We clean the floors of lagoons, settling basins and large sewers while they stay full. Our crews need a tracked underwater sludge cleaning ROV, worked from the bank, which we will build ourselves.

1. We build 12 a year. It is a mid-priced machine: a lost working day costs us more than a better seal.
2. It loosens and collects settled sludge while driving at 0.3 m/s, over a lane at least as wide as its tracks.
3. It delivers 40 m³/h of thin sludge against 15 m of head and passes 25 mm stones. Our discharge hoses have 3-inch female camlock couplings.
4. It works at 20 m depth in gritty sewage, in water from 0 to 30 °C, and may stand in the sun at 45 °C.
5. It runs from our bank unit through a 25 m umbilical, 66 mm thick, with a strain rope. This brings 70 L/min of oil at 160 bar in two DN16 feeds, a DN19 return, a case drain, and a four-core cable with 24 V and RS-485.
6. The cleaning end follows 25 mm dips in the floor and lifts 40 mm clear of it for travel.
7. It climbs a 15° concrete ramp and can turn on it.
8. It stays within 1,600 mm long, 950 mm wide and 1,700 mm high in every position.
9. It weighs at most 550 kg ready to work, and goes in and out on one crane hook.
10. A snagged umbilical may pull 1 kN at its entry without damage.
11. It carries a lamp or camera of 10 kg at the front.
12. The console's stop cuts the 24 V and unloads the bank unit; everything must then stand still. Water in the controls must raise a warning.
13. Wearing parts are changed with hand tools beside the basin.
14. Our shop cuts, bends, welds, turns, mills and paints. Foundries, forges, moulders, gear cutters, heat treaters, rubber firms and board assemblers supply us.

## Design

**What the needs come to**

At 550 kg the ramp asks for 550 × 9.81 × sin 15° = 1.4 kN, or 0.7 kN a side. Turning on a 0.72 m contact length with a friction of 0.5 adds about 0.83 kN a side, so each track needs 1.5 kN.

Hitting a wall at 0.3 m/s releases about 25 J. Stopped within some 35 mm of give in bristles and belts, that peaks near 1.4 kN. I take 1.5 kN at one end of the cleaning tool.

At 20 m the water presses with 2 bar.

**The pump has to ride along**

A pump on the bank would keep the vehicle light. But sludge at 1,200 kg/m³ weighs 4 m of head more than the water round 20 m of hose. The hose loses about 2 m, and the bank may stand 2 m over the water. That is 8 m of suction, more than a pump can count on. So the pump sits on the deck, close behind the intake, and pushes.

**Sweeping up to both walls**

A driven brush loosens the crust and throws it to an intake behind it. A brush driven from one end would put a 40 mm chain case and its bracket between bristles and wall. I put the case in the middle, with an overhung drum on each side. The drums have opposite hands and sweep inward. The price is a strip about 65 mm wide in the middle that no bristle touches.

The brush is 300 mm across and 828 mm wide, against 736 mm over the belts. A 100 cm³ orbital motor gives 120 N m at 120 rpm through a 12B-1 chain with equal sprockets, which is 800 N at the bristle tips. The 35 mm shaft sees 1.5 kN × 0.31 m = 460 N m at its hub's keyseat, about 130 MPa. That is under the 205 MPa at which 316 stainless yields.

**A head that floats**

Two arms carry the head on 20 mm pins. A cylinder that pushed down could lift the vehicle off its tracks, so this one only pulls. With its valve at "lower", the head rests on the floor by its own weight. A 32/20 cylinder has 490 mm² on its rod side: at 120 bar it pulls 5.9 kN on a lever of at least 146 mm, or 0.86 kN m. The head and a 10 kg lamp need about 0.25 kN m. The suction hose runs at the height of the pivot, so it only bends.

**Tracks**

Each side has a 150 mm rubber belt of 29 links on a nine-tooth sprocket. A 200 cm³ orbital motor drives it directly: 300 N m on a 103 mm pitch radius pulls 2.9 kN, against the 1.5 kN needed. At 28 rpm it travels 0.30 m/s. A smaller motor with a gearbox would add another sealed oil room on each side.

The sprocket's shaft turns in two taper roller bearings and runs on into a bush on the outer plate. Without that bush, the peak pull of 3.7 kN would twist the inner plate alone with 3.7 × 83 mm = 307 N m. The idler and rollers are acetal and run flooded on polymer bushes, so they need no seals. A screw sets the belt's tension; there is no recoil spring, so a stone caught in the belt loads the frame directly; that load has to be worked out.

**Oil and valves at 20 m**

Two feeds cannot serve four motors and a cylinder from the bank, so the valves ride along. The pump motor has a feed of its own. The other goes to a milled aluminium manifold with four proportional valves. The flows are 44 L/min for the pump, 12 for the brush and 11 for both tracks: 67 of the 70 available.

A dry valve box with 3 mm walls would see about 0.5 × 0.2 MPa × (224/3)² = 560 MPa at 20 m. So the box is filled with oil, and a spring-loaded 2.7 L compensator keeps it just above the water's pressure. Its 36 L of oil shrink about 0.8 L from 30 to 0 °C. Filled to 1.7 L, the compensator covers that and the growth toward 45 °C. A leak probe hangs over the manifold's face, where water gathers first. The valves centre by springs.

**Keeping stones moving**

A 196 mm open impeller with four vanes at 1,900 rpm has a tip speed of 19.5 m/s, which should give about 19 m of head. The duty takes 2 kW of hydraulic power. At 40% efficiency that is 25 N m, and the 23 cm³ piston motor is rated at 45.

A cross in the intake stops anything over 31 mm. The cutwater stands 32 mm off the impeller, and the rising channel is 44 × 88 mm, so both pass what the cross lets in. At 40 m³/h the flow there is 3.7 m/s, enough to carry stones up. The impeller is hardened 42CrMo4 over a 450 HB wear plate, and shims take up wear. Two silicon carbide seals with oil between them guard the bearings.

**The umbilical and the hook**

An umbilical fixed low at the rear would end under the tracks when reversing. An arm holds its entry about 1.3 m up. A snag of 1 kN at 0.8 m puts 400 N m into each 15 mm side plate, about 57 MPa at the stop pin's hole. The strain rope ends on an M20 eye, so the hoses carry no pull. Stop screws end the swing at 30°, short of the discharge hose; with hose and screws off, the arm folds to 65°.

The arm and hoses fill the middle of the machine. Even abreast of the centre of gravity, a single lug on one hoop would stand 197 mm to its side and some 500 mm above it. The machine would hang at a slant of roughly 20°, which could crush someone guiding it. It would also load that hoop to about 94 MPa, too much once the crane jerks. So each hoop has a lug on its front knee, abreast of the centre of gravity, which I estimate at 88 mm behind the pump's shaft. The eyes stand some 500 mm above it, so an error of 40 mm would tilt the machine by 5°.

A spreader beam rated at 1 t, not in the model yet, goes with the machine, with 394 mm between its two legs and 0.75 t shackles that clear the arm's plates. Legs of 0.8 m hold the beam 1,640 mm above the floor, over the swinging arm, which puts the crane's hook at about 2 m. At 550 kg each hoop lifts 2.7 kN. Its 33.7 mm tube with 6.35 mm walls bends most at the rear foot: 2.7 kN × 55 mm = 149 N m, or 47 MPa. A jerk that doubles the load still leaves a factor of 2 against 205 MPa.

**Making twelve a year**

Frame, head, box and arm are laser-cut 316, bent where needed and welded: no tooling, and little paint to lose. Round pieces are turned. The volute, jacket and bearing housing have curved or cored rooms that would need many formed pieces as weldments, so they are sand-cast iron with drafted walls. The manifold and chain case are milled and anodised. Zinc anodes protect the aluminium and iron. Motors, belts, valves, bearings, seals, compensator and brush sleeves are bought.

**Assembly and service**

The chassis is welded first. Track units, pump and valve box are built on the bench and bolted on; hoops, arm and head follow, then the hoses. Hoses to the head pass two grommets in the chassis and bend near the pivot. Brush sleeves slide off sideways after two radial bolts each. The belts come off sideways once the covers and outer plates are removed. The pump's casing screws stand in open side pockets.

**Check against the brief**

1. Twelve a year: met by processes without hard tooling. Price: not costed; quotes are needed.
2. Lane and speed: 811 mm over the bristles, met at the edges; 0.30 m/s hangs on point 5. Collecting: to be tested. The 65 mm middle strip is missed and needs an overlapping pass until step 2 is done.
3. Flow and head: to be tested. Stones: met, 31 mm. Camlock: met.
4. Depth: box met, 98 of 205 MPa at its relief valve's 0.35 bar; seals to be tested. Temperature: compensator met from 0 to 50 °C if filled at 10 °C; hotter oil in the sun has to be worked out.
5. Supply: 67 L/min before the motors' leakage, which leaves little spare, 3 L/min; to be worked out from the motors' data and tested.
6. Dips: met, 29 mm. Lift: met, 45 mm under the rubber skirt, the lowest piece.
7. Ramp: drive force met; grip on slime to be tested. Turning there fails by the sum: at a friction of 0.5 a track grips 0.5 × 2.7 kN × cos 15° = 1.3 kN of the 1.5 kN needed, so the lugs or contact length must change.
8. Size: met. 1,460 × 830 × 1,400 mm at rest, and about 1,500 mm high as the arm swings through its top. The arm cannot lie flat for transport.
9. Mass: met on the estimate, 420 kg plus 35 kg of oil. One hook: met by calculation, with two lugs, once the spreader beam is drawn; level and strength to be shown by a trial lift and a proof load.
10. Snag: arm plates met in the plane of swing, 67 of 205 MPa at worst; a sideways pull and the hoops under the stops to be tested. Sideways, 1 kN at up to 1.46 m also tips the machine, as under water some 310 kg on half of 736 mm hold 1.1 kN m; the entry must come lower.
11. Lamp: bracket provided; shaking to be tested.
12. Stop and leak warning: provided, to be tested. The tracks have no brake, so leakage in their motors may let the machine creep on a ramp. That misses the brief until step 1 is done. The raised head may sink too, as its spool leaks; the cylinder needs a holding valve.
13. Brush and belts: met. Opening the pump under the arm: to be worked out, then tested, as its jacket is 374 mm wide and the hoops leave 360 mm.
14. Trades: met but for anodising; the buyer still has to name a firm.

**Next steps**

Neither of these is in the model that follows, nor is what points 7, 9, 10 and 12 still call for. All of it holds up the release.

1. Give each track a spring-applied brake, released by oil pressure, that holds at least 0.7 kN × 0.103 m = 72 N m. The track motors leave only 60 mm between their ends, so the brake's place has to be worked out, and with it a release line that loses its pressure at every stop.
2. Fit a sprung scraper under the chain case for the middle strip, and test its drag. Only 70 mm lie between case and floor: a 1 mm steel leaf of that length, bent 25 mm by a stone, would see about 1,500 MPa. So the blade's hinge, spring and travel have to be worked out.

design.py (build123d, millimetres) builds the pieces and their assembly, and ends with product, the parts list, where each made piece names the folder of its shop programs. Part 1 of 5:

FILE: design.py
import functools
import math

from build123d import *

# x runs to the rear. Sizes that end in _Y are measured outward from the middle; the left side is -y.

LEFT, RIGHT = -1, 1
SIDES = (LEFT, RIGHT)
PITCH = {3: 0.5, 5: 0.8, 6: 1, 8: 1.25, 10: 1.5, 12: 1.75, 16: 2, 20: 2.5}  # ISO metric coarse
CLEAR = {3: 3.4, 5: 5.5, 6: 6.6, 8: 9, 10: 11, 12: 13.5, 16: 17.5}  # ISO 273 medium
G14, G38, G12, G34, G3 = 13.16, 16.66, 20.96, 26.44, 87.88  # ISO 228 pipe threads, major diameters
UNF34 = 19.05  # 3/4-16 UNF
PORTS = {G14: (1.337, 11.8), G38: (1.337, 15), G12: (1.814, 19), G34: (1.814, 24.5), UNF34: (1.588, 17.5)}  # pitch, tap drill
SLIP = 0.05  # play of a spigot or pin, taken off the shaft
GRIP = 0.02  # interference of a bearing ring or a seal
M8_DEEP, M10_DEEP, END_THREAD = 19, 20, 23  # depths of blind threads
CORD, GROOVE_W, GROOVE_DEEP = 3, 4, 2.3  # O-ring cord and its groove
THIN_CORD, CORNER_SEAT = 2, 2.75  # O-ring at the foot of a spigot, and the chamfer that squeezes it by a fifth
GASKET_T, GASKET_GAP = 2, 1.6  # flat rubber, free and squeezed
EDGE_BREAK = 0.3  # brushed or milled onto the cut edges of pieces that are too long for the tumbler
BUSH_FLANGE_T = 1.5  # of the polymer bushes
SHIM_T, END_PLAY = 2, 0.25  # shims on both sides of each pivot bush are picked to suit the weldments
ANODE_D, ANODE_T, ANODE_THREAD = 60, 15, 22

# Track: rubber belt 150 x 72 x 29
TRACK_Y, TRACK_W, TRACK_PITCH, TRACK_LINKS, TEETH = 293, 150, 72, 29, 9
BELT_IN, BELT_OUT, AXLE_Z = 94, 114, 131  # radii of the band; the lugs reach the floor
IDLER_X = -175
TRACK_SPAN = (TRACK_LINKS - TEETH) * TRACK_PITCH / 2
SPROCKET_X = IDLER_X + TRACK_SPAN
TRACK_PLATE_T, INNER_Y, OUTER_Y = 10, 205, 371
FRAME_W = OUTER_Y - INNER_Y - TRACK_PLATE_T
COVER_Y, COVER_T, COVER_EDGE, COVER_BORE, COVER_SINK = OUTER_Y + TRACK_PLATE_T, 12, 5, 44, 8.5
COVER_OUTLINE = [(-257, 45, 70), (520, 48, 30), (624, 102, 20), (630, 188, 60), (674, 244, 12), (600, 244, 20), (520, 214, 150), (150, 216, 100), (-257, 178, 60)]
COVER_SCREWS, COVER_EYE, COVER_DRAINS = [(-204, 116), (407, 124), (530, 122)], (642, 228), [(21, 62), (236, 64)]
COVER_HOLE, COVER_EYE_D, COVER_DRAIN_D = 13, 16, 9
COVER_MOUTHS = [(centre, COVER_BORE) for centre in COVER_SCREWS] + [(COVER_EYE, COVER_EYE_D)]
COVER_SKIN, COVER_POCKET = 5, [(-170, 56, 12), (373, 56, 12), (373, 204, 12), (150, 205, 90), (-170, 176, 12)]  # the cover is hollow behind, and empties by its two drains
ROLLER_D, ROLLER_W, ROLLER_WAIST, ROLLER_TREAD, ROLLER_X = 100, 124, 60, 28, (76, 216, 356)
ROLLER_Z = AXLE_Z - BELT_IN + ROLLER_D / 2
SPACERS = [(x, 2 * AXLE_Z - ROLLER_Z) for x in ROLLER_X[::2]]
IDLER_RIM, IDLER_HUB, ROLLER_HUB = 26, 70, 44
AXLE_D, WHEEL_BUSH, WHEEL_PLAY = 25, (28, 20, 35), 1  # the wheels run flooded, on bushes (diameter, length, flange) that swell as they do
AXLE_PLAY, AXLE_FLATS = 0.1, 20
FORK_T, FORK_W, FORK_H, FORK_BACK = 8, FRAME_W - 2, 56, 108
YOKE_L = FORK_W - 2 * FORK_T
ROLLER_L, IDLER_L = (room - 2 * (BUSH_FLANGE_T + WHEEL_PLAY) for room in (FRAME_W, YOKE_L))
SLIDE_FROM, SLIDE_TO = IDLER_X - 16, IDLER_X + 32  # ends of the slots in which the idler slides 10 forward and 26 back
BLOCK_X, BLOCK_T, BLOCK_H, BLOCK_PITCH = 12, 25, 50, 26
TRACK_BOLTS = [(x, AXLE_Z + k * 51) for x in (-110, 410) for k in (-1, 1)]
HUB_D, HUB_FLANGE, HUB_FLANGE_T, HUB_L, HUB_CIRCLE = 100, 150, 24, 94, 63
HUB_Y = INNER_Y - HUB_FLANGE_T
HUB_CUPS = (38, 50)  # shoulders of the two bearing cups
HUB_SEAL, HUB_SEAL_Z, SHAFT_FLANGE, SHAFT_FLANGE_Z = (50, 72, 7), 72, 84, 87  # the shaft's flange turns in the hub's mouth as a labyrinth
GREASE_AT = (30, 81.5)  # angle and height of the hole through which grease flushes the labyrinth
GREASE_R, GREASE_TUBE_L, GREASE_WAY = 62, 84, 10.5  # an elbow and a tube lead from it to a nipple on the hub's inboard face, which is open to the rear
NUT_ROOM = 84  # bore that lets a KM8 socket in
JOURNAL_D, OUTER_BUSH = 45, (50, 18, 58)  # the sprocket's shaft runs on into a bush on the outer plate, which takes half of the belt's pull
OUTER_RING_D, OUTER_RING_T, OUTER_CIRCLE = 90, 20, 35
OUTER_RECESS_D, OUTER_RECESS_DEEP = 59, 1.7  # the bush's flange lies here, caught under the outer plate, as cold water loosens its fit
OUTER_RECESS_Z = OUTER_RING_T - OUTER_RECESS_DEEP
JOURNAL_PLAY = 0.25  # the bush closes by 0.19 in frost
SPROCKET_T, SPROCKET_TIP, SPROCKET_CIRCLE, SPROCKET_PILOT = 20, 112, 32, JOURNAL_D + 0.5
SPROCKET_FACE = TRACK_Y - SPROCKET_T / 2 - HUB_Y
TAPER_BORE, TAPER_OD, TAPER_W, KM_W = 40, 68, 19, 9  # bearing 32008 and lock nut KM8
KM_THREAD = 39.96  # crests of M40 x 1.5-6g, over which the cone slides
SAE_SPIGOT, SAE_HOLES, SAE_FLANGE_T, MOTOR_SHAFT, MOTOR_TIP = 82.55, 106.4, 18, 25, 54  # SAE A two-bolt flange
ORBITAL_PORTS, ORBITAL_PAD = (-42, -78), 52
KEYS = {25: (8, 7, 4, 15.8), 35: (10, 8, 5, 20.8), 40: (12, 8, 5, 23.3)}  # DIN 6885: width, height, depth in the shaft, top of the hub's keyway

# Chassis
PLATE_T, SIDE_Y, DECK_Z, DECK_FRONT, DECK_REAR, BELLY_Z = 8, 197, 210, -185, 235, 55
CROSS_X = (-58, DECK_REAR - PLATE_T)
DUCT_D, DUCT_WALL, DUCT_Z, DUCT_FRONT = 88.9, 3, 112, -280
HOSE_WAY, HOSE_WAY_D = (130, 162), 50  # through the cross plates
SUPPORT_BOLTS = [(x, z) for x in (156, 193) for z in (258, 280, 310)] + [(560, 278), (560, 306)]
TIE_X, TIE_BOLTS = -244, (160, 190)
SUPPORT_ANODE = (297, 317)
SUPPORT_RIB_X, SUPPORT_RIB_Y, SUPPORT_RIB_LEG = 270, 294, (308, 352, 10)  # a rib on each support carries the box's front corner; its leg's ends and width
REAMER_WAY = 25  # in the side plate, in line with the cylinder's lugs
LEDGE_FRONT, REAR_TIE_T, REAR_TIE_H = -190, 10, 48  # the deck's ledges and a tie between the rear pads hold the hoops' feet against a side pull

# Hoops and rail
TUBE_D, HOOP_Y, HOOP_R, LEG_LEAN, RISE = 33.7, 197, 100, 25, 4
HOOP_WALL, RAIL_WALL = 6.35, 3.2  # hung by both lugs, 2.7 kN each, a hoop takes 47 MPa, under a quarter of what 316 yields at
LIFT_EYE = (108, 840)  # in both lugs, abreast of the centre of gravity and some 500 above it
FOOT_FRONT, FOOT_REAR, HOOP_MIDDLE = (-130, 254), (620, 340), (340, 763)
FOOT_L, FOOT_W, FOOT_T, PAD_T, FOOT_PITCH, FOOT_ROWS = 94, 56, 12, 10, 74, 34  # four bolts in two rows
FOOT_INSET = 10  # of a foot's middle, inboard of its leg
FOOT_BOLTS = [(x * FOOT_PITCH / 2, y * FOOT_ROWS / 2) for x in SIDES for y in SIDES]
LEDGE_Y = HOOP_Y - FOOT_INSET - FOOT_W / 2
RAIL_FOOT_W, RAIL_FOOT_T = 36, 8  # at the rail's front ends
RAIL_Z, RAIL_Y, RAIL_SPLAY, RAIL_R, RAIL_JOINT = 560, 385, 36, 70, 150
TAB_L, TAB_W, TAB_T, TAB_HOLE = 36, 28, 6, 17
GUARD_T, GUARD_SLOPES, GUARD_TABS = 2, (24, 70), ((-160, -8, 146), (45, 142, 238))

# Pump, heights above the floor
PUMP_X, PUMP_R, SEAM_Z, PUMP_TOP = 20, 160, 303, 610
PUMP_WALL, CHANNEL_WALL = 6, 8  # round the dry room, and round the water's way
PUMP_CIRCLE, LUG_R, LUG_H = 173, 187, 70
PUMP_FEET = [(x * 133, y * 76) for x in SIDES for y in SIDES]
POCKET_W, POCKET_H, POCKET_CORNER, POCKET_BACK, CASING_FLANGE = 44, 54, 9, 158, 18  # the casing screws stand in pockets under the jacket's lugs
OUTLET_R, OUTLET_BORE, OUTLET_SQUARE, OUTLET_CORNER, OUTLET_SCREWS, OUTLET_T = 151, 72, 110, 13, 84, 12
RISER_D, RISER_L, RISER_THREAD, CAMLOCK_H = 96, 96, 26, 72
EYE_AT, EYE_NOTCH = 108, (48, 18, 126)  # width, depth and back of the notch beside each eye
DRAIN_AT = (20, 24)
VOLUTE_R, VOLUTE_FLOOR, SUCTION_BORE = 146, 18, 82
CUTWATER_R, CUTWATER_AT, SPIRAL_R = 130, 164, 139  # the wall widens clockwise from the cutwater, which stands 32 off the impeller
RAMP_Y = (-42, 36)  # a ramp on the cutwater's back throws water and stones up into the channel
CHANNEL_X, CHANNEL, CHANNEL_KNEE = -126, (22, 44), 160
JACKET_FLOOR, FLOOR_BOSS = (10, 16), (66, 29)  # the floor's thickness outside and inside; radius and height of its boss round the bearing housing
ROOF_T, ROOF_BOSS, ROOF_RIBS = 12, 90, (68, 120)  # the roof is cored out round its boss (radius) and its ribs to the eyes and to the outlet (widths)
FEED_PAD = 36  # deepens the right rib under its eye's notch, on the iron's way from the riser
GRID_BAR = 5  # a cross in the intake stops what is over 31 across
VOLUTE_RING, DECK_RING = 154.5, 52  # mean radii of the O-ring grooves
IMPELLER_D, VANES, VANE_H, SHROUD_T, IMPELLER_HUB = 196, 4, 45, 10, (32, 63)
WEAR_T, WEAR_CIRCLE, IMPELLER_SHIM = 8, 78, 1  # more shims bring the worn vanes down to the plate again
IMPELLER_Z = DECK_Z + VOLUTE_FLOOR + WEAR_T + 1
SEAL_PLATE_Z, SEAL_PLATE_T, SEAL_CIRCLE, SEAL_BORE = 296, 12, 46, 72
SEAL_SHAFT, SEAL_L, SEAT_L, SEAT_D, SEAT_WEB = 35, 30, 8, 52, 12
SEAL_Z = IMPELLER_Z + IMPELLER_HUB[1]
UPPER_SEAT_Z = SEAL_Z + SEAL_L + SEAT_L + SEAT_WEB
OIL_ROOM, OIL_ROOM_D, OIL_Z, OIL_PIPE_L = (336, 366), 94, 348, 160  # the oil chamber between the two seals, and its pipe through the right lug
PUMP_CUPS, COUPLING_Z, COUPLING_L = (411, 501), 532, 74
HOUSING_D, HOUSING_WAIST, HOUSING_FLANGE, HOUSING_CIRCLE, PUMP_MOTOR_Z = 112, 86, 176, 76, 624
HOUSING_GROOVES = (SEAM_Z + 15, PUMP_TOP - 14)  # on the housing's pilots in the jacket's floor and roof
ISO_SPIGOT, ISO_CIRCLE, ISO_FLANGE_T = 100, 62.5, 18  # ISO 3019-2 four-bolt flange
MOTOR_LEAN, MOTOR_KNEE, MOTOR_BLOCK = 40, 25, (98, 144)
ELBOW_TURNS, DRAIN_TURN = (55, -10), 145

# Valve box
BOX_X, BOX_L, BOX_W, BOX_H, BOX_WALL, BOX_Z = 412, 324, 550, 224, 3, 404
BOX_RIM, BOX_BOLT, FLANGE_T, BASE_T, LID_T, LID_FRAME_T = 23, 13, 6, 8, 20, 3
WALL_Z = BOX_Z + BASE_T + GASKET_GAP + FLANGE_T
LID_Z = WALL_Z + BOX_H + FLANGE_T + GASKET_GAP
BOX_BOLTS = [((k - 2.5) * 62, s * (BOX_W / 2 + BOX_BOLT)) for s in SIDES for k in range(6)] + [(s * (BOX_L / 2 + BOX_BOLT), (k - 4.5) * 58) for s in SIDES for k in range(10)]
CAP_AT, CAP_D, CAP_BORE, CAP_H, CAP_FLANGE_T, CAP_CIRCLE = (-86, -112), 112, 70, 28, 6, 47
CAP_RING_T = 6
COMPENSATOR_AT, COMPENSATOR_D, COMPENSATOR_H = (-62, -175), 184, 226  # it stands on the base, so that the lid lifts 12 and slides out to the right under the hoops
COMPENSATOR_FOOT, COMPENSATOR_BORE, COMPENSATOR_CIRCLE = (104, 14), 56, 40
MANIFOLD_X, MANIFOLD_L, MANIFOLD_W, MANIFOLD_H = 460, 150, 2 * (SIDE_Y + PLATE_T), 85
STATIONS = [(k - 3.5) * 50 for k in range(8)]  # return, pressure, pump motor's return, left track, right track, brush, lift, relief
CAVITY_X, P_GALLERY, T_GALLERY = -20, (18, -29), (-20, -66)  # x and depth
WORK_PORTS = (-16, -43)  # depths of ports A and B of a size 08 cavity
RELIEF_FEED, RELIEF_RETURN_Y = -36, 150  # pressure comes to the relief valve's nose, and its side drains to the return gallery
CAVITY_SEAT, CAVITY_THREAD, CAVITY_LEAD = (20.6, 15), 13, 30  # the O-ring's seat (diameter, angle), the thread's depth and the angle of the lead-ins
FOUR_WAY, TWO_WAY = [(17.5, 19), (15.88, 33), (14.28, 47), (12.7, 62)], [(17.5, 19), (12.7, 31)]  # lands (diameter, depth) of the cavities 08-4 and 08-2
MANIFOLD_SCREWS = [(x, y) for x in (-55, 55) for y in (-150, -50, 50, 150)]
MANIFOLD_BOLTS = [(-58, -70), (58, -70)]
MANIFOLD_RING = (136, 394, 24)  # length, width and corner of the O-ring's groove
SENSOR_AT, PROBE_AT, MANIFOLD_ANODE = (P_GALLERY[0], 0), (CAVITY_X, -100), (30, 0)  # on the manifold
SOCKET_AT, FILL_AT, BOX_RELIEF_AT, FILTER_AT = (-115, 190), (140, 0), (140, 120), (COMPENSATOR_AT[0], COMPENSATOR_AT[1] - 20)  # on the base
CARRIER_T, BOARD_X, BOARD_L, BOARD_W, BOARD_T, STANDOFF_L = 2, 328, 110, 160, 1.6, 10
BOARD_HOLES = [(x * (BOARD_L / 2 - 5), y) for x in SIDES for y in (-75, 0, 75)]
COIL_PLUGS = [(46, s * y) for s in SIDES for y in (12, 27, 42, 57)[::s]]
SUPPLY_PLUG, SENSOR_PLUG, PROBE_PLUG, LEVEL_PLUG, PLUG_H = (-24, 70), (-14, -72), (-34, -72), (-44, -40), 7

# Umbilical arm: s along it from the pivot, n toward its front
ARM_PIVOT, ARM_LEAN, ARM_SWING = (8, 674), 42, 65
WORK_SWING = 30  # two stop screws end the swing here, short of the discharge hose; they are taken out only to fold the arm for service
ARM_Y, ARM_T, ARM_CRANK, ARM_CRANK_AT, ARM_EDGES = 163, 15, 28, (160, 232), (-40, -30, 26)
EAR_SCREWS, ARM_VENT = [(130, 12), (148, 12)], (264, -14)
BRACKET_FRONT, BRACKET_T = -22, 12
ARM_PIN_D, ARM_BUSH, ARM_COLLAR_D = 25, (30, ARM_T, 38), 44
ARM_JOURNAL, PIN_STUD, ARM_PIN_THREAD = ARM_T + BUSH_FLANGE_T + 2 * (END_PLAY + SHIM_T), 20, 16
ARM_COLLAR = HOOP_Y - BRACKET_T / 2 - ARM_Y - ARM_T - BUSH_FLANGE_T - END_PLAY - SHIM_T
STOP_D, STOP_L, STOP_SPIGOT, STOP_COVE = 25, 32, 16, 2.5  # a cove in each stop pin lies on the hoop
TAIL_L, CHEEK_T, CHEEK_R, CHEEK_GAP = 80, 15, 24, 2  # a tail on each plate meets the stop screw, or without it the swing stop that carries the screw's cheek
STOP_NOSE_D, STOP_REACH, STOP_HEAD = 16.5, 66, 10
CHEEK_Y = ARM_Y - CHEEK_GAP - CHEEK_T
CROSS_S, CROSS_TUBE, CROSS_WALL, BEAM_TUBE, BEAM_N, BEAM_END = 269, (80, 40), 5, (50, 80), -35, 732
BEAM_BOLTS, BEAM_HOLES, SADDLE_S, SADDLE_T = (502, 609), (374, 718), (486, 736), 4
BEAM_SLEEVE, SLEEVE_HOLE, WELD_CHAMFER = (17.2, 3.2), 17.5, 2  # diameter and wall; its welds are dressed flush
CAN_AF, CAN_WALL, CAN_S, CAN_FLANGE, CAN_CIRCLE, CAN_END_CIRCLE = 172, 3, (494, 782), 236, 107, 72
UMBILICAL_HOLE, COVER_SPLIT, CAN_DRAINS = 76, 72, (58, 36)  # radius and angle of the drains
CONNECTOR_T, CAN_WINDOW = 12, (30, 130, 40)  # ends and width of the window through which the rope's eye and shackle are inspected
CAN_N = BEAM_N + BEAM_TUBE[0] / 2 + SADDLE_T + CAN_AF / 2
COUPLER_CIRCLE, COUPLER_L, RETURN_L, HOSE_END_L, ELBOW_H, SWIVEL_H, ELBOW_L = 45, 165, 195, 55, 20, 38, 42

# Brush head
BRUSH_X, BRUSH_R, BRUSH_GAP, BRUSH_END = -618, 150, 24, 414
BRUSH_L = BRUSH_END - BRUSH_GAP
CORE_D, CORE_WALL, SLEEVE_D, ROWS, TUFTS, TWIST, CORE_BOLT_Y = 168, 3, 208, 8, 28, 110, 385
SLEEVE_BORE = CORE_D + 2  # slides over a raw tube that is 1% oversize
HOOD_R, HOOD_T, HOOD_FRONT, HOOD_REAR, RIB_T, RIB_R = 172, 3, 109, 24, 5, (157, 195)
HOOD_Y = BRUSH_END - RIB_T
BACK_X, BACK_T, BACK_BOTTOM = -432, 4, 48
HEAD_ANODES, ANODE_WASHER_T = [(s * 358, 176) for s in SIDES], 2
SKIRT_W, SKIRT_T, SKIRT_Z, SKIRT_SCREWS = 600, 6, 57, [(k - 2.5) * 112 for k in range(6)]
HEAD_PIVOT, HEAD_RANGE, HEAD_ARM_T = (-335, 110), (-5.9, 20.5), 10  # the cylinder's two ends limit the range
HEAD_ARM_Y = SIDE_Y + PLATE_T + SHIM_T + END_PLAY + BUSH_FLANGE_T
PIVOT_D, PIVOT_BUSH, PIVOT_HOLE = 20, (23, HEAD_ARM_T, 30), 12.2  # the hole is close on its screw, which is loaded in shear
BUSH_OD, PIN_COLLAR, PIN_JOURNAL = PIVOT_BUSH[0], 11, HEAD_ARM_T + BUSH_FLANGE_T + 2 * (END_PLAY + SHIM_T)
CENTRE_FOOT, CENTRE_SLOPE, CENTRE_L, CENTRE_T, CENTRE_TAB = (-641, 326), 36, 70, 3, 49
ROD_PIN, BARREL_PIN, CYLINDER_Y, CYLINDER_CLOSED, CYLINDER_STROKE, CYLINDER_GAP = (-333, 300), (-85, 115), -135, 250, 75, 22
BRACE_AT, BRACE_H = (-389, 220), 60
HEAD_RIB_Z, HEAD_RIB_W, HEAD_RIB_T, HEAD_RIB_LAND = 172, 40, 6, 6  # the rib's top, on which the case brackets stand, its section, and the land behind their feet
HEAD_RIB_L = HEAD_ARM_Y - CYLINDER_Y - CYLINDER_GAP / 2 - PLATE_T
CYLINDER_GLAND, CYLINDER_PORTS, CYLINDER_PAD, CYLINDER_TURN = 160, (122, 178), 48, 230  # the ports are on its valve block
CHAIN_PITCH, CHAIN_TEETH, CHAIN_LINKS, CASE_ANGLE = 19.05, 15, 42, 33  # chain 12B-1, which pulls 2.6 kN at 120 N m
CHAIN_ROLLER, CHAIN_INSIDE, CHAIN_W, CHAIN_H = 12.07, 11.68, 22.7, 16.13
CHAIN_SPAN = (CHAIN_LINKS - CHAIN_TEETH) * CHAIN_PITCH / 2
CHAIN_R = CHAIN_PITCH / 2 / math.sin(math.pi / CHAIN_TEETH)
CASE_T, CASE_DEEP, CASE_R, CASE_ROOM, CASE_CIRCLE, CASE_BORE = 20, 13.5, 80, 58, 69, 70
CASE_SCREWS = [(-CASE_CIRCLE, 0), (CHAIN_SPAN + CASE_CIRCLE, 0)] + [(x, s * CASE_CIRCLE) for s, row in ((1, (0, 48, 155, 262)), (-1, (0, 75, 182, 262))) for x in row]
CASE_DOWELS = [(195, CASE_CIRCLE), (45, -CASE_CIRCLE)]
FILLER_X, CASE_SINK = CHAIN_SPAN - 47, 6.5
SHOE_L, SHOE_H, SHOE_W, SHOE_X = 70, 14, 30.6, (100, 128)  # a screw drives the upper shoe into the chain; the lower one carries the other strand
SHOE_Y, SHOE_TRAVEL, SHOE_PLAY, SHOE_SCREW_L = CHAIN_R + CHAIN_H / 2, 36, 0.4, 55
BRACKET_Y, CASE_SLEEVE = (CASE_T + 2, CASE_T), (20, 12)  # the case is clamped to the right bracket, and two sleeves slide in reamed holes of the left one
ADAPTER_T, NOSE_D, NOSE_BORE, NOSE_GROOVE = 15, 60, 33, (2.7, 1.5)  # the motor adapter, whose nose seals in the chain case
BRUSH_MOTOR_TURN = -35  # on its adapter, so that the hoses leave level
NOSE_END = ADAPTER_T + PLATE_T + CASE_T - CASE_DEEP
NOSE_RING_Z = NOSE_END - 3.2
SPROCKET_HUB, SPROCKET_HUB_ENDS = 45, (-19.5, 15.2)  # of the motor's sprocket
GUIDE_RING, GUIDE_RING_T, GUIDE_RING_FLOOR, GUIDE_PLAY = 51, 4.5, 1.5, 0.3  # two rings centre that sprocket for the motor's shaft, and keep it off the case
BRUSH_SHAFT, BRUSH_BEARING_Y, BRUSH_BEARING_W, CORE_HUB_Y, CORE_HUB_L, CORE_HUB_D = 35, 66, 14, 102, 46, 66
BRUSH_FIT, BRUSH_FLOAT = 0.01, 0.25  # the 6007 bearings sit k5 on the shaft and H7 in the housings, with room to float
CORE_DISCS = (10, 34)  # on the hub: two discs take a load at the brush's end in their own planes
OIL_SEAL, WATER_SEAL, WATER_SEAL_Y = (45, 62, 8), (45, 68, 8), 91  # back to back
SPIGOT_L = 45


def sin(angle):
    return math.sin(math.radians(angle))


def cos(angle):
    return math.cos(math.radians(angle))


def polar(r, angle, centre=(0, 0)):
    return (centre[0] + r * cos(angle), centre[1] + r * sin(angle))


def ring(r, count, start=0, centre=(0, 0)):
    return [polar(r, start + 360 * k / count, centre) for k in range(count)]


def meet(a, angle_a, b, angle_b):
    """Where the line through a at angle_a crosses the line through b at angle_b."""
    return polar(((b[0] - a[0]) * sin(angle_b) - (b[1] - a[1]) * cos(angle_b)) / sin(angle_b - angle_a), angle_a, a)


def aim(at, way, x_dir=None):
    """A place at a point, with its z axis along way."""
    return Location(Plane(at, x_dir=x_dir, z_dir=way))


def upright(side, y, t):
    """Place of a plate that is drawn in x and z, t thick, with its inner face y from the middle."""
    return Location(Plane.XZ.offset(y if side == LEFT else -y - t))


def outward(side, x, y, z):
    """A place y from the middle, with its z axis pointing away from the middle."""
    return Location((x, side * y, z), (-90 * side, 0, 0))


def on(place, z, points):
    return [place * Pos(x, y, z) for x, y in points]


FLIP = Rot(180, 0, 0)
BRUSH = (BRUSH_X, BRUSH_R)
LEG_ANGLE = 90 - LEG_LEAN
HOOP_CORNERS = [meet(FOOT_FRONT, LEG_ANGLE, HOOP_MIDDLE, RISE), meet(FOOT_REAR, 90, HOOP_MIDDLE, RISE)]
HOOP_TOP = Location((HOOP_MIDDLE[0], 0, HOOP_MIDDLE[1]), (0, -RISE, 0))
RAIL_PLANE = Location((meet(FOOT_FRONT, LEG_ANGLE, (0, RAIL_Z), 0)[0], 0, RAIL_Z), (0, -RISE, 0))
RAIL_REAR = (FOOT_REAR[0] + TUBE_D + PAD_T + FOOT_T - RAIL_PLANE.position.X) / cos(RISE)
RAIL_DROP = (HOOP_TOP.inverse() * RAIL_PLANE).position.Z
LEG_WAY = Vector(cos(LEG_ANGLE), 0, sin(LEG_ANGLE))
RAIL_MITRE = math.degrees(math.asin(cos(RAIL_SPLAY) * cos(LEG_ANGLE - RISE)))
RAIL_START = (TUBE_D / 2 + PAD_T + RAIL_FOOT_T) / cos(RAIL_MITRE)
GUARD_FOLD = meet((-HOOP_Y, 0), 180 + GUARD_SLOPES[0], (-RAIL_Y, RAIL_DROP), GUARD_SLOPES[1])
# The guard's two panels: x along the tube, y from the tube toward the fold, z outward
GUARD_PANELS = [Location((0, -HOOP_Y, 0), (GUARD_SLOPES[0], 0, 0)) * Rot(0, 0, 180), Location((0, -RAIL_Y, RAIL_DROP), (GUARD_SLOPES[1], 0, 0))]
GUARD_TAB_PLACES = [panel * Pos(way * x, TUBE_D / 2, 0) for panel, way, row in zip(GUARD_PANELS, (-1, 1), GUARD_TABS) for x in row]
ARM = Location((ARM_PIVOT[0], 0, ARM_PIVOT[1]), (0, ARM_LEAN, 0))  # z is s, x is -n
ARM_FLAT = Pos(*ARM_PIVOT) * Rot(0, 0, 90 - ARM_LEAN)
KNEE_CENTRE = polar(HOOP_R / cos((LEG_ANGLE - RISE) / 2), (LEG_ANGLE + RISE) / 2 - 90, HOOP_CORNERS[0])
REST_ANGLE = LEG_ANGLE + 78  # where the stop pin lies on the hoop's knee
REST_STOP = tuple((ARM_FLAT.inverse() * Pos(*polar(HOOP_R + (TUBE_D + STOP_D) / 2 - STOP_COVE, REST_ANGLE, KNEE_CENTRE))).position)[:2]
SWING_STOP = meet(FOOT_FRONT, LEG_ANGLE, (0, ARM_PIVOT[1] - 2), 0)
TAIL_ANGLE = math.degrees(math.atan2(SWING_STOP[1] - ARM_PIVOT[1], SWING_STOP[0] - ARM_PIVOT[0]) - math.asin(STOP_D / 2 / math.dist(SWING_STOP, ARM_PIVOT))) - ARM_SWING - 90 + ARM_LEAN
STOP_SCREW = polar(STOP_REACH, TAIL_ANGLE + 90 - ARM_LEAN + WORK_SWING + math.degrees(math.asin(STOP_NOSE_D / 2 / STOP_REACH)), ARM_PIVOT)
CASE_MOTOR = polar(CHAIN_SPAN, CASE_ANGLE, BRUSH)
BACK_TOP = polar(HOOD_R, HOOD_REAR, BRUSH)[1]
MOTOR_TILT = Location((0, 0, MOTOR_KNEE), (0, MOTOR_LEAN, 0))
PUMP_MOTOR_PORTS = [MOTOR_TILT * Pos(0, s * 25, MOTOR_BLOCK[1]) for s in SIDES]
PUMP_MOTOR_DRAIN = MOTOR_TILT * aim((-10, 48, 45), (0, 1, 0))

# Sections of the bent sheets, on the middle of their thickness
WALL_SECTION = [(BOX_WALL - BOX_L / 2, (BOX_W - BOX_WALL) / 2), ((BOX_L - BOX_WALL) / 2, (BOX_W - BOX_WALL) / 2), ((BOX_L - BOX_WALL) / 2, -BOX_W / 2)]
DATA_T = 2
DATA_SECTION = [(-30, DATA_T / 2), (-61, DATA_T / 2), (-61, -27), (-23, -144)]
GUARD_LIFT = (TAB_T + GUARD_T) / 2
GUARD_ENDS = [polar(20, 180 + GUARD_SLOPES[0], polar(GUARD_LIFT, 90 + GUARD_SLOPES[0], (-HOOP_Y, 0))), polar(20, GUARD_SLOPES[1], polar(GUARD_LIFT, 90 + GUARD_SLOPES[1], (-RAIL_Y, RAIL_DROP)))]
GUARD_SECTION = [GUARD_ENDS[0], meet(GUARD_ENDS[0], GUARD_SLOPES[0], GUARD_ENDS[1], GUARD_SLOPES[1]), GUARD_ENDS[1]]
ARM_SECTION = [(-90, ARM_T / 2), (ARM_CRANK_AT[0], ARM_T / 2), (ARM_CRANK_AT[1], ARM_T / 2 - ARM_CRANK), (300, ARM_T / 2 - ARM_CRANK)]
SADDLE_HALF = BEAM_TUBE[1] / 2 + 0.3 + SADDLE_T / 2
SADDLE_SECTION = [(BEAM_TUBE[0] / 2, SADDLE_HALF), (-(BEAM_TUBE[0] + SADDLE_T) / 2, SADDLE_HALF), (-(BEAM_TUBE[0] + SADDLE_T) / 2, -SADDLE_HALF), (BEAM_TUBE[0] / 2, -SADDLE_HALF)]
CAN_CORNERS = [polar((CAN_AF - CAN_WALL) / 2 / cos(22.5), 22.5 + 45 * k) for k in range(5)]
CAN_SECTION = [polar(0.7, 135, CAN_CORNERS[0]), *CAN_CORNERS[1:4], polar(0.7, 90, CAN_CORNERS[4])]
BACK_SECTION = [(-464, BACK_TOP - BACK_T / 2), (BACK_X - BACK_T / 2, BACK_TOP - BACK_T / 2), (BACK_X - BACK_T / 2, BACK_BOTTOM)]
CENTRE_RIDGE = polar(CENTRE_L, CENTRE_SLOPE, CENTRE_FOOT)
CENTRE_SECTION = [CENTRE_FOOT, CENTRE_RIDGE, polar(62, -14, CENTRE_RIDGE)]
CENTRE_FACE = Location((CENTRE_FOOT[0], 0, CENTRE_FOOT[1]), (0, -CENTRE_SLOPE, 0))
CENTRE_SCREWS = [(CENTRE_TAB, y) for y in (TAB_HOLE - HEAD_ARM_Y, 0, HEAD_ARM_Y - TAB_HOLE)]
BEND_R = {2: 2, 3: 4, 4: 5, 15: 20}  # inside radius by thickness


# ---------------------------------------------------------------- sketches and features

def outline(*corners):
    """A closed outline through corners (x, y), or (x, y, radius) where they are rounded."""
    with BuildSketch(mode=Mode.PRIVATE) as sketch:
        Polygon(*[c[:2] for c in corners], align=None)
        for c in corners:
            if len(c) > 2:
                fillet(sketch.vertices().sort_by_distance((c[0], c[1], 0))[0], c[2])
    return sketch.sketch


def half_section(*corners):
    """Half the section of a round piece, through corners (radius, z), or (radius, z, chamfer)."""
    points = []
    for before, c, after in zip(corners[-1:] + corners, corners, corners[1:] + corners):
        here = Vector(*c[:2])
        points += [tuple(here + (Vector(*other[:2]) - here).normalized() * c[2])[:2] for other in (before, after)] if len(c) > 2 else [c]
    return Plane.XZ * outline(*points)


def folded(points, t):
    """The section of a sheet t thick that is bent at each inner point of its middle line."""
    angles = [math.degrees(math.atan2(b[1] - a[1], b[0] - a[0])) for a, b in zip(points, points[1:])]
    skins = []
    for way in (1, -1):
        skin = [polar(way * t / 2, angles[0] + 90, points[0])]
        for point, before, after in zip(points[1:], angles, angles[1:]):
            turn = (after - before + 180) % 360 - 180
            skin.append((*polar(way * t / 2 / cos(turn / 2), before + turn / 2 + 90, point), BEND_R[t] + t * (way * turn < 0)))
        skins.append(skin + [polar(way * t / 2, angles[-1] + 90, points[-1])])
    return outline(*skins[0], *skins[1][::-1])


def holes(d, points):
    """Round holes in the sketch that is being drawn."""
    with Locations(*points):
        Circle(d / 2, mode=Mode.SUBTRACT)


def slot(a, b, w):
    """A slot in the sketch that is being drawn."""
    with Locations(((a[0] + b[0]) / 2, (a[1] + b[1]) / 2)):
        SlotCenterToCenter(math.dist(a, b), w, rotation=math.degrees(math.atan2(b[1] - a[1], b[0] - a[0])), mode=Mode.SUBTRACT)


def bore(places, *steps, point=False):
    """Stepped holes (diameter, depth) that go in along -z of each place; point leaves the drill's cone."""
    corners, z = [(0, 0)], 0
    for d, depth in steps:
        corners += [(d / 2, z), (d / 2, -depth)]
        z = -depth
    tool = Solid.revolve(half_section(*corners, (0, z - point * 0.3 * d)).face(), 360, Axis.Z)
    with Locations(*places):
        add(tool, mode=Mode.SUBTRACT)


def tapped(places, d, depth):
    """Blind metric threads, drilled three pitches deeper."""
    bore(places, (d, depth), (round(d - PITCH[d] + 0.01, 1), depth + 3 * PITCH[d]), point=True)


def countersunk(places, d, depth):
    """Holes for ISO 10642 heads."""
    with Locations(*places):
        CounterSinkHole(CLEAR[d] / 2, 1.12 * d, depth, 90)


def lead_in(place, d, size):
    """A chamfer at the mouth of a bore that goes in along -z of the place."""
    with Locations(place):
        Cone(d / 2, d / 2 + size, size, align=(Align.CENTER, Align.CENTER, Align.MAX), mode=Mode.SUBTRACT)


def break_edges(size, t):
    """Chamfers the rims and windows of the plate or tube, t thick, that is being built; holes for screws, pins and bushes stay square. Size 0 leaves the blank as cut."""
    def is_corner(edge):
        normals = [face.normal_at(edge @ 0.5) for face in faces() if edge in face.edges()]
        return normals[0].get_angle(normals[-1]) > 60

    if size:
        skins = [face for face in faces() if 2 * face.area > t * sum(edge.length for edge in face.edges())]
        rims = [wire for face in skins for wire in face.wires() if wire.length > 120 or len(wire.edges()) > 2]
        chamfer([edge for wire in rims for edge in wire.edges() if is_corner(edge)], size)


def keyway(bore_d, z0, z1):
    """A hub's keyway along +x."""
    w, _, _, top = KEYS[bore_d]
    with Locations((top / 2, 0, (z0 + z1) / 2)):
        Box(top, w, z1 - z0, mode=Mode.SUBTRACT)


def keyseat(shaft_d, z, length):
    """A shaft's keyseat on its +x side."""
    w, _, deep, _ = KEYS[shaft_d]
    with BuildSketch(Plane.YZ.offset(shaft_d / 2 - deep), mode=Mode.PRIVATE) as seat:
        with Locations((0, z)):
            SlotOverall(length, w, rotation=90)
    extrude(seat.sketch, deep, dir=(1, 0, 0), mode=Mode.SUBTRACT)


def at(z, points):
    return [Pos(x, y, z) for x, y in points]


def under(z, points):
    return [Pos(x, y, z) * FLIP for x, y in points]


def tube(d, wall, length):
    with BuildPart(mode=Mode.PRIVATE) as piece:
        with BuildSketch():
            Circle(d / 2)
            Circle(d / 2 - wall, mode=Mode.SUBTRACT)
        extrude(amount=length)
    return piece.part


def mitred_tube(d, wall, length, mitre):
    """A tube from z = 0, whose far end is sawn at the mitre, longer on its +x side."""
    with BuildPart() as piece:
        add(tube(d, wall, length + d))
        split(bisect_by=Plane((0, 0, length), z_dir=(-sin(mitre), 0, cos(mitre))), keep=Keep.BOTTOM)
    return piece.part


def bent_tube(points, radius, wall):
    with BuildPart() as piece:
        with BuildLine() as path:
            FilletPolyline(*points, radius=radius)
        with BuildSketch(Plane(Vector(*points[0]), x_dir=(0, 0, 1), z_dir=Vector(*points[1]) - Vector(*points[0]))):
            Circle(TUBE_D / 2)
            Circle(TUBE_D / 2 - wall, mode=Mode.SUBTRACT)
        sweep(path=path.wire())
    return piece.part


def mirrored(part):
    with BuildPart() as piece:
        add(part)
        mirror(about=Plane.XY, mode=Mode.REPLACE)
    return piece.part


# ---------------------------------------------------------------- chassis

FRONT_SEAT, REAR_SEAT = polar(-FOOT_T - PAD_T, LEG_ANGLE, FOOT_FRONT), FOOT_REAR[1] - FOOT_T - PAD_T  # under the hoops' pads; the front one lies on a slope


def make_chassis_side_plate(edge=EDGE_BREAK):
    seat, rear = FRONT_SEAT, REAR_SEAT
    with BuildPart() as plate:
        with BuildSketch():
            add(outline((-365, 82, 26), (-250, BELLY_Z, 60), (462, BELLY_Z, 15), (462, 216, 40), (592, 216, 10), (592, 298, 15), (FOOT_REAR[0] + FOOT_L / 2, rear), (541, rear, 6),
                        (500, 262, 30), (215, 222, 20), (215, 326, 8), (134, 326, 8), (134, DECK_Z + 4, 20), polar(FOOT_L / 2, -LEG_LEAN, seat), polar(-FOOT_L / 2, -LEG_LEAN, seat),
                        (-200, DECK_Z + 4, 20), (-265, DECK_Z + 4, 15), (-290, 145, 30), (-365, 138, 26)))
            holes(PIVOT_HOLE, [HEAD_PIVOT])
            holes(REAMER_WAY, [BARREL_PIN])
            holes(CLEAR[10], TRACK_BOLTS)
            holes(8, SUPPORT_BOLTS + [(TIE_X, z) for z in TIE_BOLTS])
            slot((20, 128), (150, 128), 80)  # lightening
            slot((300, 140), (335, 140), 80)
        extrude(amount=PLATE_T)
        break_edges(edge, PLATE_T)
    return plate.part


def make_deck(edge=EDGE_BREAK):
    with BuildPart() as deck:  # carries the pump; the lift cylinder passes through the left notch
        with BuildSketch():
            half = [(DECK_REAR, SIDE_Y), (LEDGE_FRONT, SIDE_Y), (LEDGE_FRONT, LEDGE_Y, 4), (-120, LEDGE_Y, 36), (-120, 100, 20), (DECK_FRONT, 45, 15)]
            add(outline(*half, *[(x, -y, *r) for x, y, *r in half[::-1]]))
            holes(SUCTION_BORE, [(PUMP_X, 0)])
            holes(CLEAR[10], [(PUMP_X + x, y) for x, y in PUMP_FEET])
            for s in SIDES:
                slot((PUMP_X - 25, s * 108), (PUMP_X + 45, s * 108), 64)  # lightening under the volute
            slot((PUMP_X + 110, -20), (PUMP_X + 110, 20), 64)
        extrude(amount=PLATE_T)
        break_edges(edge, PLATE_T)
    return deck.part


def make_cross_plate(edge=EDGE_BREAK):
    with BuildPart() as plate:
        with BuildSketch():
            add(outline((-SIDE_Y, BELLY_Z), (SIDE_Y, BELLY_Z), (SIDE_Y, DECK_Z - PLATE_T), (-SIDE_Y, DECK_Z - PLATE_T)))
            holes(DUCT_D + 0.4, [(0, DUCT_Z)])
            holes(HOSE_WAY_D, [HOSE_WAY])
        extrude(amount=PLATE_T)
        break_edges(edge, PLATE_T)
    return plate.part


def make_suction_duct():
    return mitred_tube(DUCT_D, DUCT_WALL, PUMP_X - DUCT_FRONT, 45)


def make_suction_bend():
    return mitred_tube(DUCT_D, DUCT_WALL, DECK_Z - PLATE_T - DUCT_Z, 45)


def make_cylinder_lug():
    back = CROSS_X[0] - BARREL_PIN[0]
    with BuildPart() as lug:
        with BuildSketch():
            Circle(18)
            add(outline(polar(18, 250), (back, -30), (back, 28), polar(18, 110)))
            holes(16, [(0, 0)])
        extrude(amount=PLATE_T)
    return lug.part


def foot(w, t, hole, points):
    with BuildPart() as plate:
        with BuildSketch():
            RectangleRounded(FOOT_L, w, 8)
            holes(hole, points)
        extrude(amount=t)
    return plate.part


def make_foot_pad():
    return foot(FOOT_W, PAD_T, 8, FOOT_BOLTS)


def make_foot_plate():
    return foot(FOOT_W, FOOT_T, CLEAR[8], FOOT_BOLTS)


def make_rail_pad():
    return foot(RAIL_FOOT_W, PAD_T, 8, ring(FOOT_PITCH / 2, 2))


def make_rail_plate():
    return foot(RAIL_FOOT_W, RAIL_FOOT_T, CLEAR[8], ring(FOOT_PITCH / 2, 2))


def make_foot_web():
    front, rear = (polar(along, -LEG_LEAN, FRONT_SEAT) for along in (8 - FOOT_L / 2, FOOT_L / 2 - 10))
    with BuildPart() as web:  # closes a box with the front pad, the side plate and the deck's ledge
        with BuildSketch():
            add(outline((LEDGE_FRONT + 4, DECK_Z), (rear[0], DECK_Z), rear, front))
        extrude(amount=PLATE_T)
    return web.part


def make_rear_tie(edge=EDGE_BREAK):
    half = [(SIDE_Y, REAR_SEAT), (SIDE_Y, REAR_SEAT - 12), (LEDGE_Y, REAR_SEAT - REAR_TIE_H, 30)]
    with BuildPart() as tie:
        with BuildSketch():
            add(outline(*half, *[(-y, *rest) for y, *rest in half[::-1]]))
        extrude(amount=REAR_TIE_T)
        break_edges(edge, REAR_TIE_T)
    return tie.part


def make_tie_down_bar():
    with BuildPart() as bar:
        with BuildSketch():
            add(outline((-19, TIE_BOLTS[0] - 15, 4), (19, TIE_BOLTS[0] - 15, 4), (19, 313, 14), (-19, 313, 14)))
            holes(CLEAR[8], [(0, z) for z in TIE_BOLTS])
            holes(11, [(0, 267), (0, 297)])
        extrude(amount=PLATE_T)
    return bar.part


def make_box_support(edge=EDGE_BREAK):
    seat = BOX_Z - MANIFOLD_H
    with BuildPart() as plate:
        with BuildSketch():
            add(outline((128, 244, 8), (128, 324, 12), (263, 346, 20), (420, 350, 8), (420, seat - 3, 5), (500, seat - 3, 5), (500, 350, 8), (540, 350, 8), (571, 324, 5), (571, REAR_SEAT - 3), (580, REAR_SEAT - 3, 2), (580, 262, 10),
                        (500, 262, 30), (460, 282, 60), (330, 282, 90), (215, 244, 30)))
            holes(CLEAR[8], SUPPORT_BOLTS + [SUPPORT_ANODE])
            holes(CLEAR[10], [(MANIFOLD_X + x, BOX_Z + z) for x, z in MANIFOLD_BOLTS])
        extrude(amount=PLATE_T)
        break_edges(edge, PLATE_T)
    return plate.part


def make_support_rib():
    (low, high, wide), root = SUPPORT_RIB_LEG, SIDE_Y + 2 * PLATE_T
    with BuildPart() as rib:
        with BuildSketch():
            add(outline((root, low), (root + wide, low, 3), (root + wide, high, 20), (SUPPORT_RIB_Y, high, 4), (SUPPORT_RIB_Y, BOX_Z, 2), (root, BOX_Z, 2)))
        extrude(amount=PLATE_T / 2, both=True)
    return rib.part


# ---------------------------------------------------------------- tracks

OUTER_RING_SCREWS = ring(OUTER_CIRCLE, 4, 0, (SPROCKET_X, AXLE_Z))
FRAME_SCREWS = [(x, ROLLER_Z) for x in ROLLER_X] + SPACERS + [(BLOCK_X, AXLE_Z + k * BLOCK_PITCH / 2) for k in SIDES]


def frame_windows():
    """What both plates of a track frame have: the idler's guide, and lightening between the rollers."""
    slot((SLIDE_FROM, AXLE_Z), (SLIDE_TO, AXLE_Z), AXLE_FLATS + 0.4)
    for a, b in zip(ROLLER_X, ROLLER_X[1:]):
        slot(((a + b) / 2 - 12, AXLE_Z), ((a + b) / 2 + 12, AXLE_Z), 90)


def make_track_inner_plate(edge=EDGE_BREAK):
    spare = (ROLLER_X[1], SPACERS[0][1])  # the plate is alike above and below the axles, so it serves both sides
    with BuildPart() as plate:
        with BuildSketch():
            with Locations((195, AXLE_Z)):
                RectangleRounded(860, 160, 55)
            with Locations((SPROCKET_X - 50, AXLE_Z)):
                RectangleRounded(260, 190, 55)
            holes(HUB_D + 0.4, [(SPROCKET_X, AXLE_Z)])
            holes(CLEAR[10], ring(HUB_CIRCLE, 6, 0, (SPROCKET_X, AXLE_Z)))
            holes(GREASE_WAY, [polar(GREASE_R, GREASE_AT[0], (SPROCKET_X, AXLE_Z))])
            holes(10, TRACK_BOLTS)
            frame_windows()
        extrude(amount=TRACK_PLATE_T)
        countersunk(under(0, FRAME_SCREWS + [spare]), 10, TRACK_PLATE_T)
        break_edges(edge, TRACK_PLATE_T)
    return plate.part


def make_track_outer_plate_left(edge=EDGE_BREAK):
    with BuildPart() as plate:
        with BuildSketch():
            add(outline(*COVER_OUTLINE))
            holes(10, COVER_SCREWS)
            holes(COVER_EYE_D, [COVER_EYE])
            frame_windows()
            holes(72, [(-84, 122)])  # lightening
            for s in SIDES:
                slot((BLOCK_X + s * 32, AXLE_Z - 22), (BLOCK_X + s * 32, AXLE_Z + 22), 32)  # for the spanner on the tension nuts
        extrude(amount=TRACK_PLATE_T)
        countersunk(at(TRACK_PLATE_T, FRAME_SCREWS), 10, TRACK_PLATE_T)
        countersunk(at(TRACK_PLATE_T, OUTER_RING_SCREWS), 8, TRACK_PLATE_T)
        break_edges(edge, TRACK_PLATE_T)
    return plate.part


def make_track_outer_plate_right(edge=EDGE_BREAK):
    return mirrored(make_track_outer_plate_left(edge))


def cover_blank():
    with BuildPart(mode=Mode.PRIVATE) as blank:
        with BuildSketch():
            add(outline(*COVER_OUTLINE))
            holes(COVER_EYE_D, [COVER_EYE])
        extrude(amount=COVER_T)
    return blank.part

def make_track_cover_left():
    with BuildPart() as cover:
        add(cover_blank())
        chamfer(cover.faces().sort_by(Axis.Z)[-1].outer_wire().edges(), COVER_EDGE)
        with BuildSketch():
            add(outline(*COVER_POCKET))
        extrude(amount=COVER_T - COVER_SKIN, mode=Mode.SUBTRACT)
        bore(at(COVER_T, COVER_SCREWS), (COVER_BORE, COVER_SINK), (COVER_HOLE, COVER_T))
        bore(at(COVER_T, COVER_DRAINS), (COVER_DRAIN_D, COVER_T))
        for centre, d in COVER_MOUTHS:
            lead_in(Pos(*centre, COVER_T), d, EDGE_BREAK)
    return cover.part


def make_track_cover_right():
    return mirrored(make_track_cover_left())


HUB_THREAD_Z = HUB_CUPS[0] - TAPER_W + 2
GREASE_PORT = Rot(0, 0, GREASE_AT[0]) * aim((HUB_D / 2, 0, GREASE_AT[1]), (1, 0, 0), (0, 0, -1))


def make_track_hub():
    r, cup, spigot, seal, mouth = HUB_D / 2, (TAPER_OD - GRIP) / 2, SAE_SPIGOT / 2 + 0.025, HUB_SEAL[1] / 2, SHAFT_FLANGE / 2 + 0.5
    nut = HUB_THREAD_Z  # the spigot's bore runs past the lock nut, for its socket
    with BuildPart() as hub:  # packed with grease; the water presses the seal onto its shoulder
        revolve(half_section((spigot, 0, CORNER_SEAT), (HUB_FLANGE / 2, 0, 1), (HUB_FLANGE / 2, HUB_FLANGE_T, 1), (r, HUB_FLANGE_T), (r, HUB_L, 1), (mouth, HUB_L, 0.5), (mouth, SHAFT_FLANGE_Z - 1),
                             (seal, SHAFT_FLANGE_Z - 1, 1), (seal, HUB_SEAL_Z), (cup, HUB_SEAL_Z, 0.5), (cup, HUB_CUPS[1]), (30, HUB_CUPS[1]), (30, HUB_CUPS[0]), (cup, HUB_CUPS[0]), (cup, nut, 0.5), (spigot, nut)), Axis.Z)
        bore(under(0, ring(HUB_CIRCLE, 6)), (10, HUB_FLANGE_T))
        tapped(under(0, ring(SAE_HOLES / 2, 2, 90)), 12, 15)
        bore([GREASE_PORT], (6, 7.5), (5, r - seal + 1))
        bore(under(0, [polar(GREASE_R, GREASE_AT[0])]), (GREASE_WAY, HUB_FLANGE_T))
    return hub.part


KEYWAY_END, SHAFT_END = SPROCKET_FACE - 6, OUTER_Y - HUB_Y - 2
CAP_SEAT = SHAFT_END - 9  # the end cap's shoulder


def make_sprocket_shaft():
    start, land, r = HUB_CUPS[0] - TAPER_W - KM_W - 1, HUB_CUPS[1] + TAPER_W, MOTOR_SHAFT / 2
    journal, seat, track, flange = (JOURNAL_D - JOURNAL_PLAY) / 2, (TAPER_BORE + GRIP) / 2, HUB_SEAL[0] / 2, SHAFT_FLANGE / 2
    with BuildPart() as shaft:  # M40 x 1.5 for the lock nut at its inner end
        revolve(half_section((r, start, 0.5), (KM_THREAD / 2, start, 1), (KM_THREAD / 2, HUB_THREAD_Z), (seat, HUB_THREAD_Z + 0.5), (seat, land, 0.7), (track, land, 1), (track, SHAFT_FLANGE_Z, 2),
                             (flange, SHAFT_FLANGE_Z, 0.5), (flange, SPROCKET_FACE, 1), (journal, SPROCKET_FACE), (journal, SHAFT_END, 1), (17.5, SHAFT_END, 0.5), (17.5, CAP_SEAT), (16.5, CAP_SEAT),
                             (16.5, KEYWAY_END), (r, KEYWAY_END)), Axis.Z)
        keyway(MOTOR_SHAFT, start, KEYWAY_END)
        bore(at(SPROCKET_FACE, ring(SPROCKET_CIRCLE, 6)), (10, SPROCKET_FACE - SHAFT_FLANGE_Z))
    return shaft.part


def make_outer_bearing_ring():
    seat, recess, r = (OUTER_BUSH[0] - 2 * GRIP) / 2, OUTER_RECESS_D / 2, OUTER_RING_D / 2
    with BuildPart() as piece:
        revolve(half_section((seat, 0, 0.5), (r, 0, 1), (r, OUTER_RING_T, 1), (recess, OUTER_RING_T), (recess, OUTER_RECESS_Z), (seat, OUTER_RECESS_Z, 0.5)), Axis.Z)
        bore(at(OUTER_RING_T, ring(OUTER_CIRCLE, 4)), (8, OUTER_RING_T))
    return piece.part


def make_track_sprocket():
    with BuildPart() as sprocket:
        with BuildSketch():
            Circle(BELT_IN)
            with PolarLocations(0, TEETH, 90):
                add(outline((BELT_IN - 6, -17), (SPROCKET_TIP, -7, 5), (SPROCKET_TIP, 7, 5), (BELT_IN - 6, 17)))
            holes(SPROCKET_PILOT, [(0, 0)])
            holes(CLEAR[10], ring(SPROCKET_CIRCLE, 6))
            holes(28, ring(64, TEETH, 90))
        extrude(amount=SPROCKET_T)
    return sprocket.part


def wheel_bore(length):
    """The bore of an idler or roller: a seat for a bush from each side."""
    half, seat, deep, free = length / 2, WHEEL_BUSH[0] / 2 - 2 * GRIP, WHEEL_BUSH[1] + 2, AXLE_D / 2 + 0.5  # acetal takes a tighter fit
    return [(seat, half, 0.5), (seat, half - deep), (free, half - deep), (free, deep - half), (seat, deep - half), (seat, -half, 0.5)]


def make_idler():
    hub, half, rim = IDLER_HUB / 2, IDLER_L / 2, IDLER_RIM / 2
    with BuildPart() as idler:  # its rim runs between the belt's guide lugs
        revolve(half_section((hub, -half, 1), (hub, -rim), (BELT_IN, -rim, 3), (BELT_IN, rim, 3), (hub, rim), (hub, half, 1), *wheel_bore(IDLER_L)), Axis.Z)
    return idler.part


def make_road_roller():
    r, waist, hub, half, gap = ROLLER_D / 2, ROLLER_WAIST / 2, ROLLER_HUB / 2, ROLLER_W / 2, ROLLER_W / 2 - ROLLER_TREAD
    with BuildPart() as roller:  # its waist clears the belt's guide lugs
        revolve(half_section((hub, -ROLLER_L / 2, 1), (hub, -half), (r, -half, 2), (r, -gap), (waist, -gap), (waist, gap), (r, gap), (r, half, 2), (hub, half), (hub, ROLLER_L / 2, 1), *wheel_bore(ROLLER_L)), Axis.Z)
    return roller.part


def axle(length, d=AXLE_D - AXLE_PLAY):
    half, r = length / 2, d / 2
    with BuildPart(mode=Mode.PRIVATE) as piece:
        revolve(half_section((0, -half), (r, -half, 1), (r, half, 1), (0, half)), Axis.Z)
    return piece.part


def make_roller_axle():
    with BuildPart() as piece:
        add(axle(FRAME_W))
        tapped([Pos(0, 0, FRAME_W / 2), Pos(0, 0, -FRAME_W / 2) * FLIP], 10, END_THREAD)
    return piece.part


IDLER_AXLE_L = FRAME_W + 2 * (TRACK_PLATE_T - 1)


def make_idler_axle():
    flat = (IDLER_AXLE_L - YOKE_L) / 2
    with BuildPart() as piece:  # its flats pass through the fork's arms and slide in the frame's slots
        add(axle(IDLER_AXLE_L))
        with Locations(*[(0, s * (AXLE_FLATS / 2 + 5), k * (YOKE_L + flat) / 2) for s in SIDES for k in SIDES]):
            Box(AXLE_D, 10, flat, mode=Mode.SUBTRACT)
    return piece.part


def make_frame_spacer():
    half = FRAME_W / 2
    with BuildPart() as spacer:
        revolve(half_section((0, -half), (14, -half, 1), (14, half, 1), (0, half)), Axis.Z)
        tapped([Pos(0, 0, half), Pos(0, 0, -half) * FLIP], 10, END_THREAD)
    return spacer.part


YOKE_X = FORK_BACK + BLOCK_T / 2
YOKE_SCREWS = ring(BLOCK_PITCH / 2, 2, 90, (YOKE_X, 0))


def make_idler_fork_arm():
    end = FORK_BACK + BLOCK_T + 4
    with BuildPart() as arm:
        with BuildSketch(mode=Mode.PRIVATE) as eye:
            Circle(AXLE_D / 2 + 0.1)
            Rectangle(2 * AXLE_D, AXLE_FLATS + 0.3, mode=Mode.INTERSECT)
        with BuildSketch():
            add(outline((-FORK_H / 2, -FORK_H / 2, 20), (end, -FORK_H / 2, 5), (end, FORK_H / 2, 5), (-FORK_H / 2, FORK_H / 2, 20)))
            add(eye.sketch, mode=Mode.SUBTRACT)
        extrude(amount=FORK_T)
        countersunk(at(FORK_T, YOKE_SCREWS), 10, FORK_T)
    return arm.part


def cross_bar(length, hole):
    with BuildPart() as bar:
        Box(BLOCK_T, BLOCK_H, length)
        bore([aim((BLOCK_T / 2, 0, 0), (1, 0, 0))], (hole, BLOCK_T))
        ends = ring(BLOCK_PITCH / 2, 2, 90)
        tapped(at(length / 2, ends) + under(-length / 2, ends), 10, END_THREAD)
    return bar.part


def make_idler_yoke():
    return cross_bar(YOKE_L, 16)  # twice the belt's peak pull, 7.3 kN, bends it to 75 MPa


def make_tension_block():
    return cross_bar(FRAME_W, CLEAR[16])


# ---------------------------------------------------------------- pump

JACKET_H, VOLUTE_H = PUMP_TOP - SEAM_Z, SEAM_Z - DECK_Z
JACKET_ROOF = JACKET_H - 30
OUTLET_HOLES = ring(OUTLET_SCREWS / math.sqrt(2), 4, 45)
CAST_STOCK, OIL_PIPE_HOLE = 3, 14


def off_axis(edge):
    return math.hypot((edge @ 0.5).X, (edge @ 0.5).Y)


def between_faces(low, high, stock):
    """Trims the casting that is being drawn at two faces; stock on them has draft from the parting at y = 0."""
    thin = stock - 230 * sin(1.1) * bool(stock)
    extrude(Plane.YZ * outline((-230, low - thin), (0, low - stock), (230, low - thin), (230, high + thin), (0, high + stock), (-230, high + thin)), 230, both=True, mode=Mode.INTERSECT)
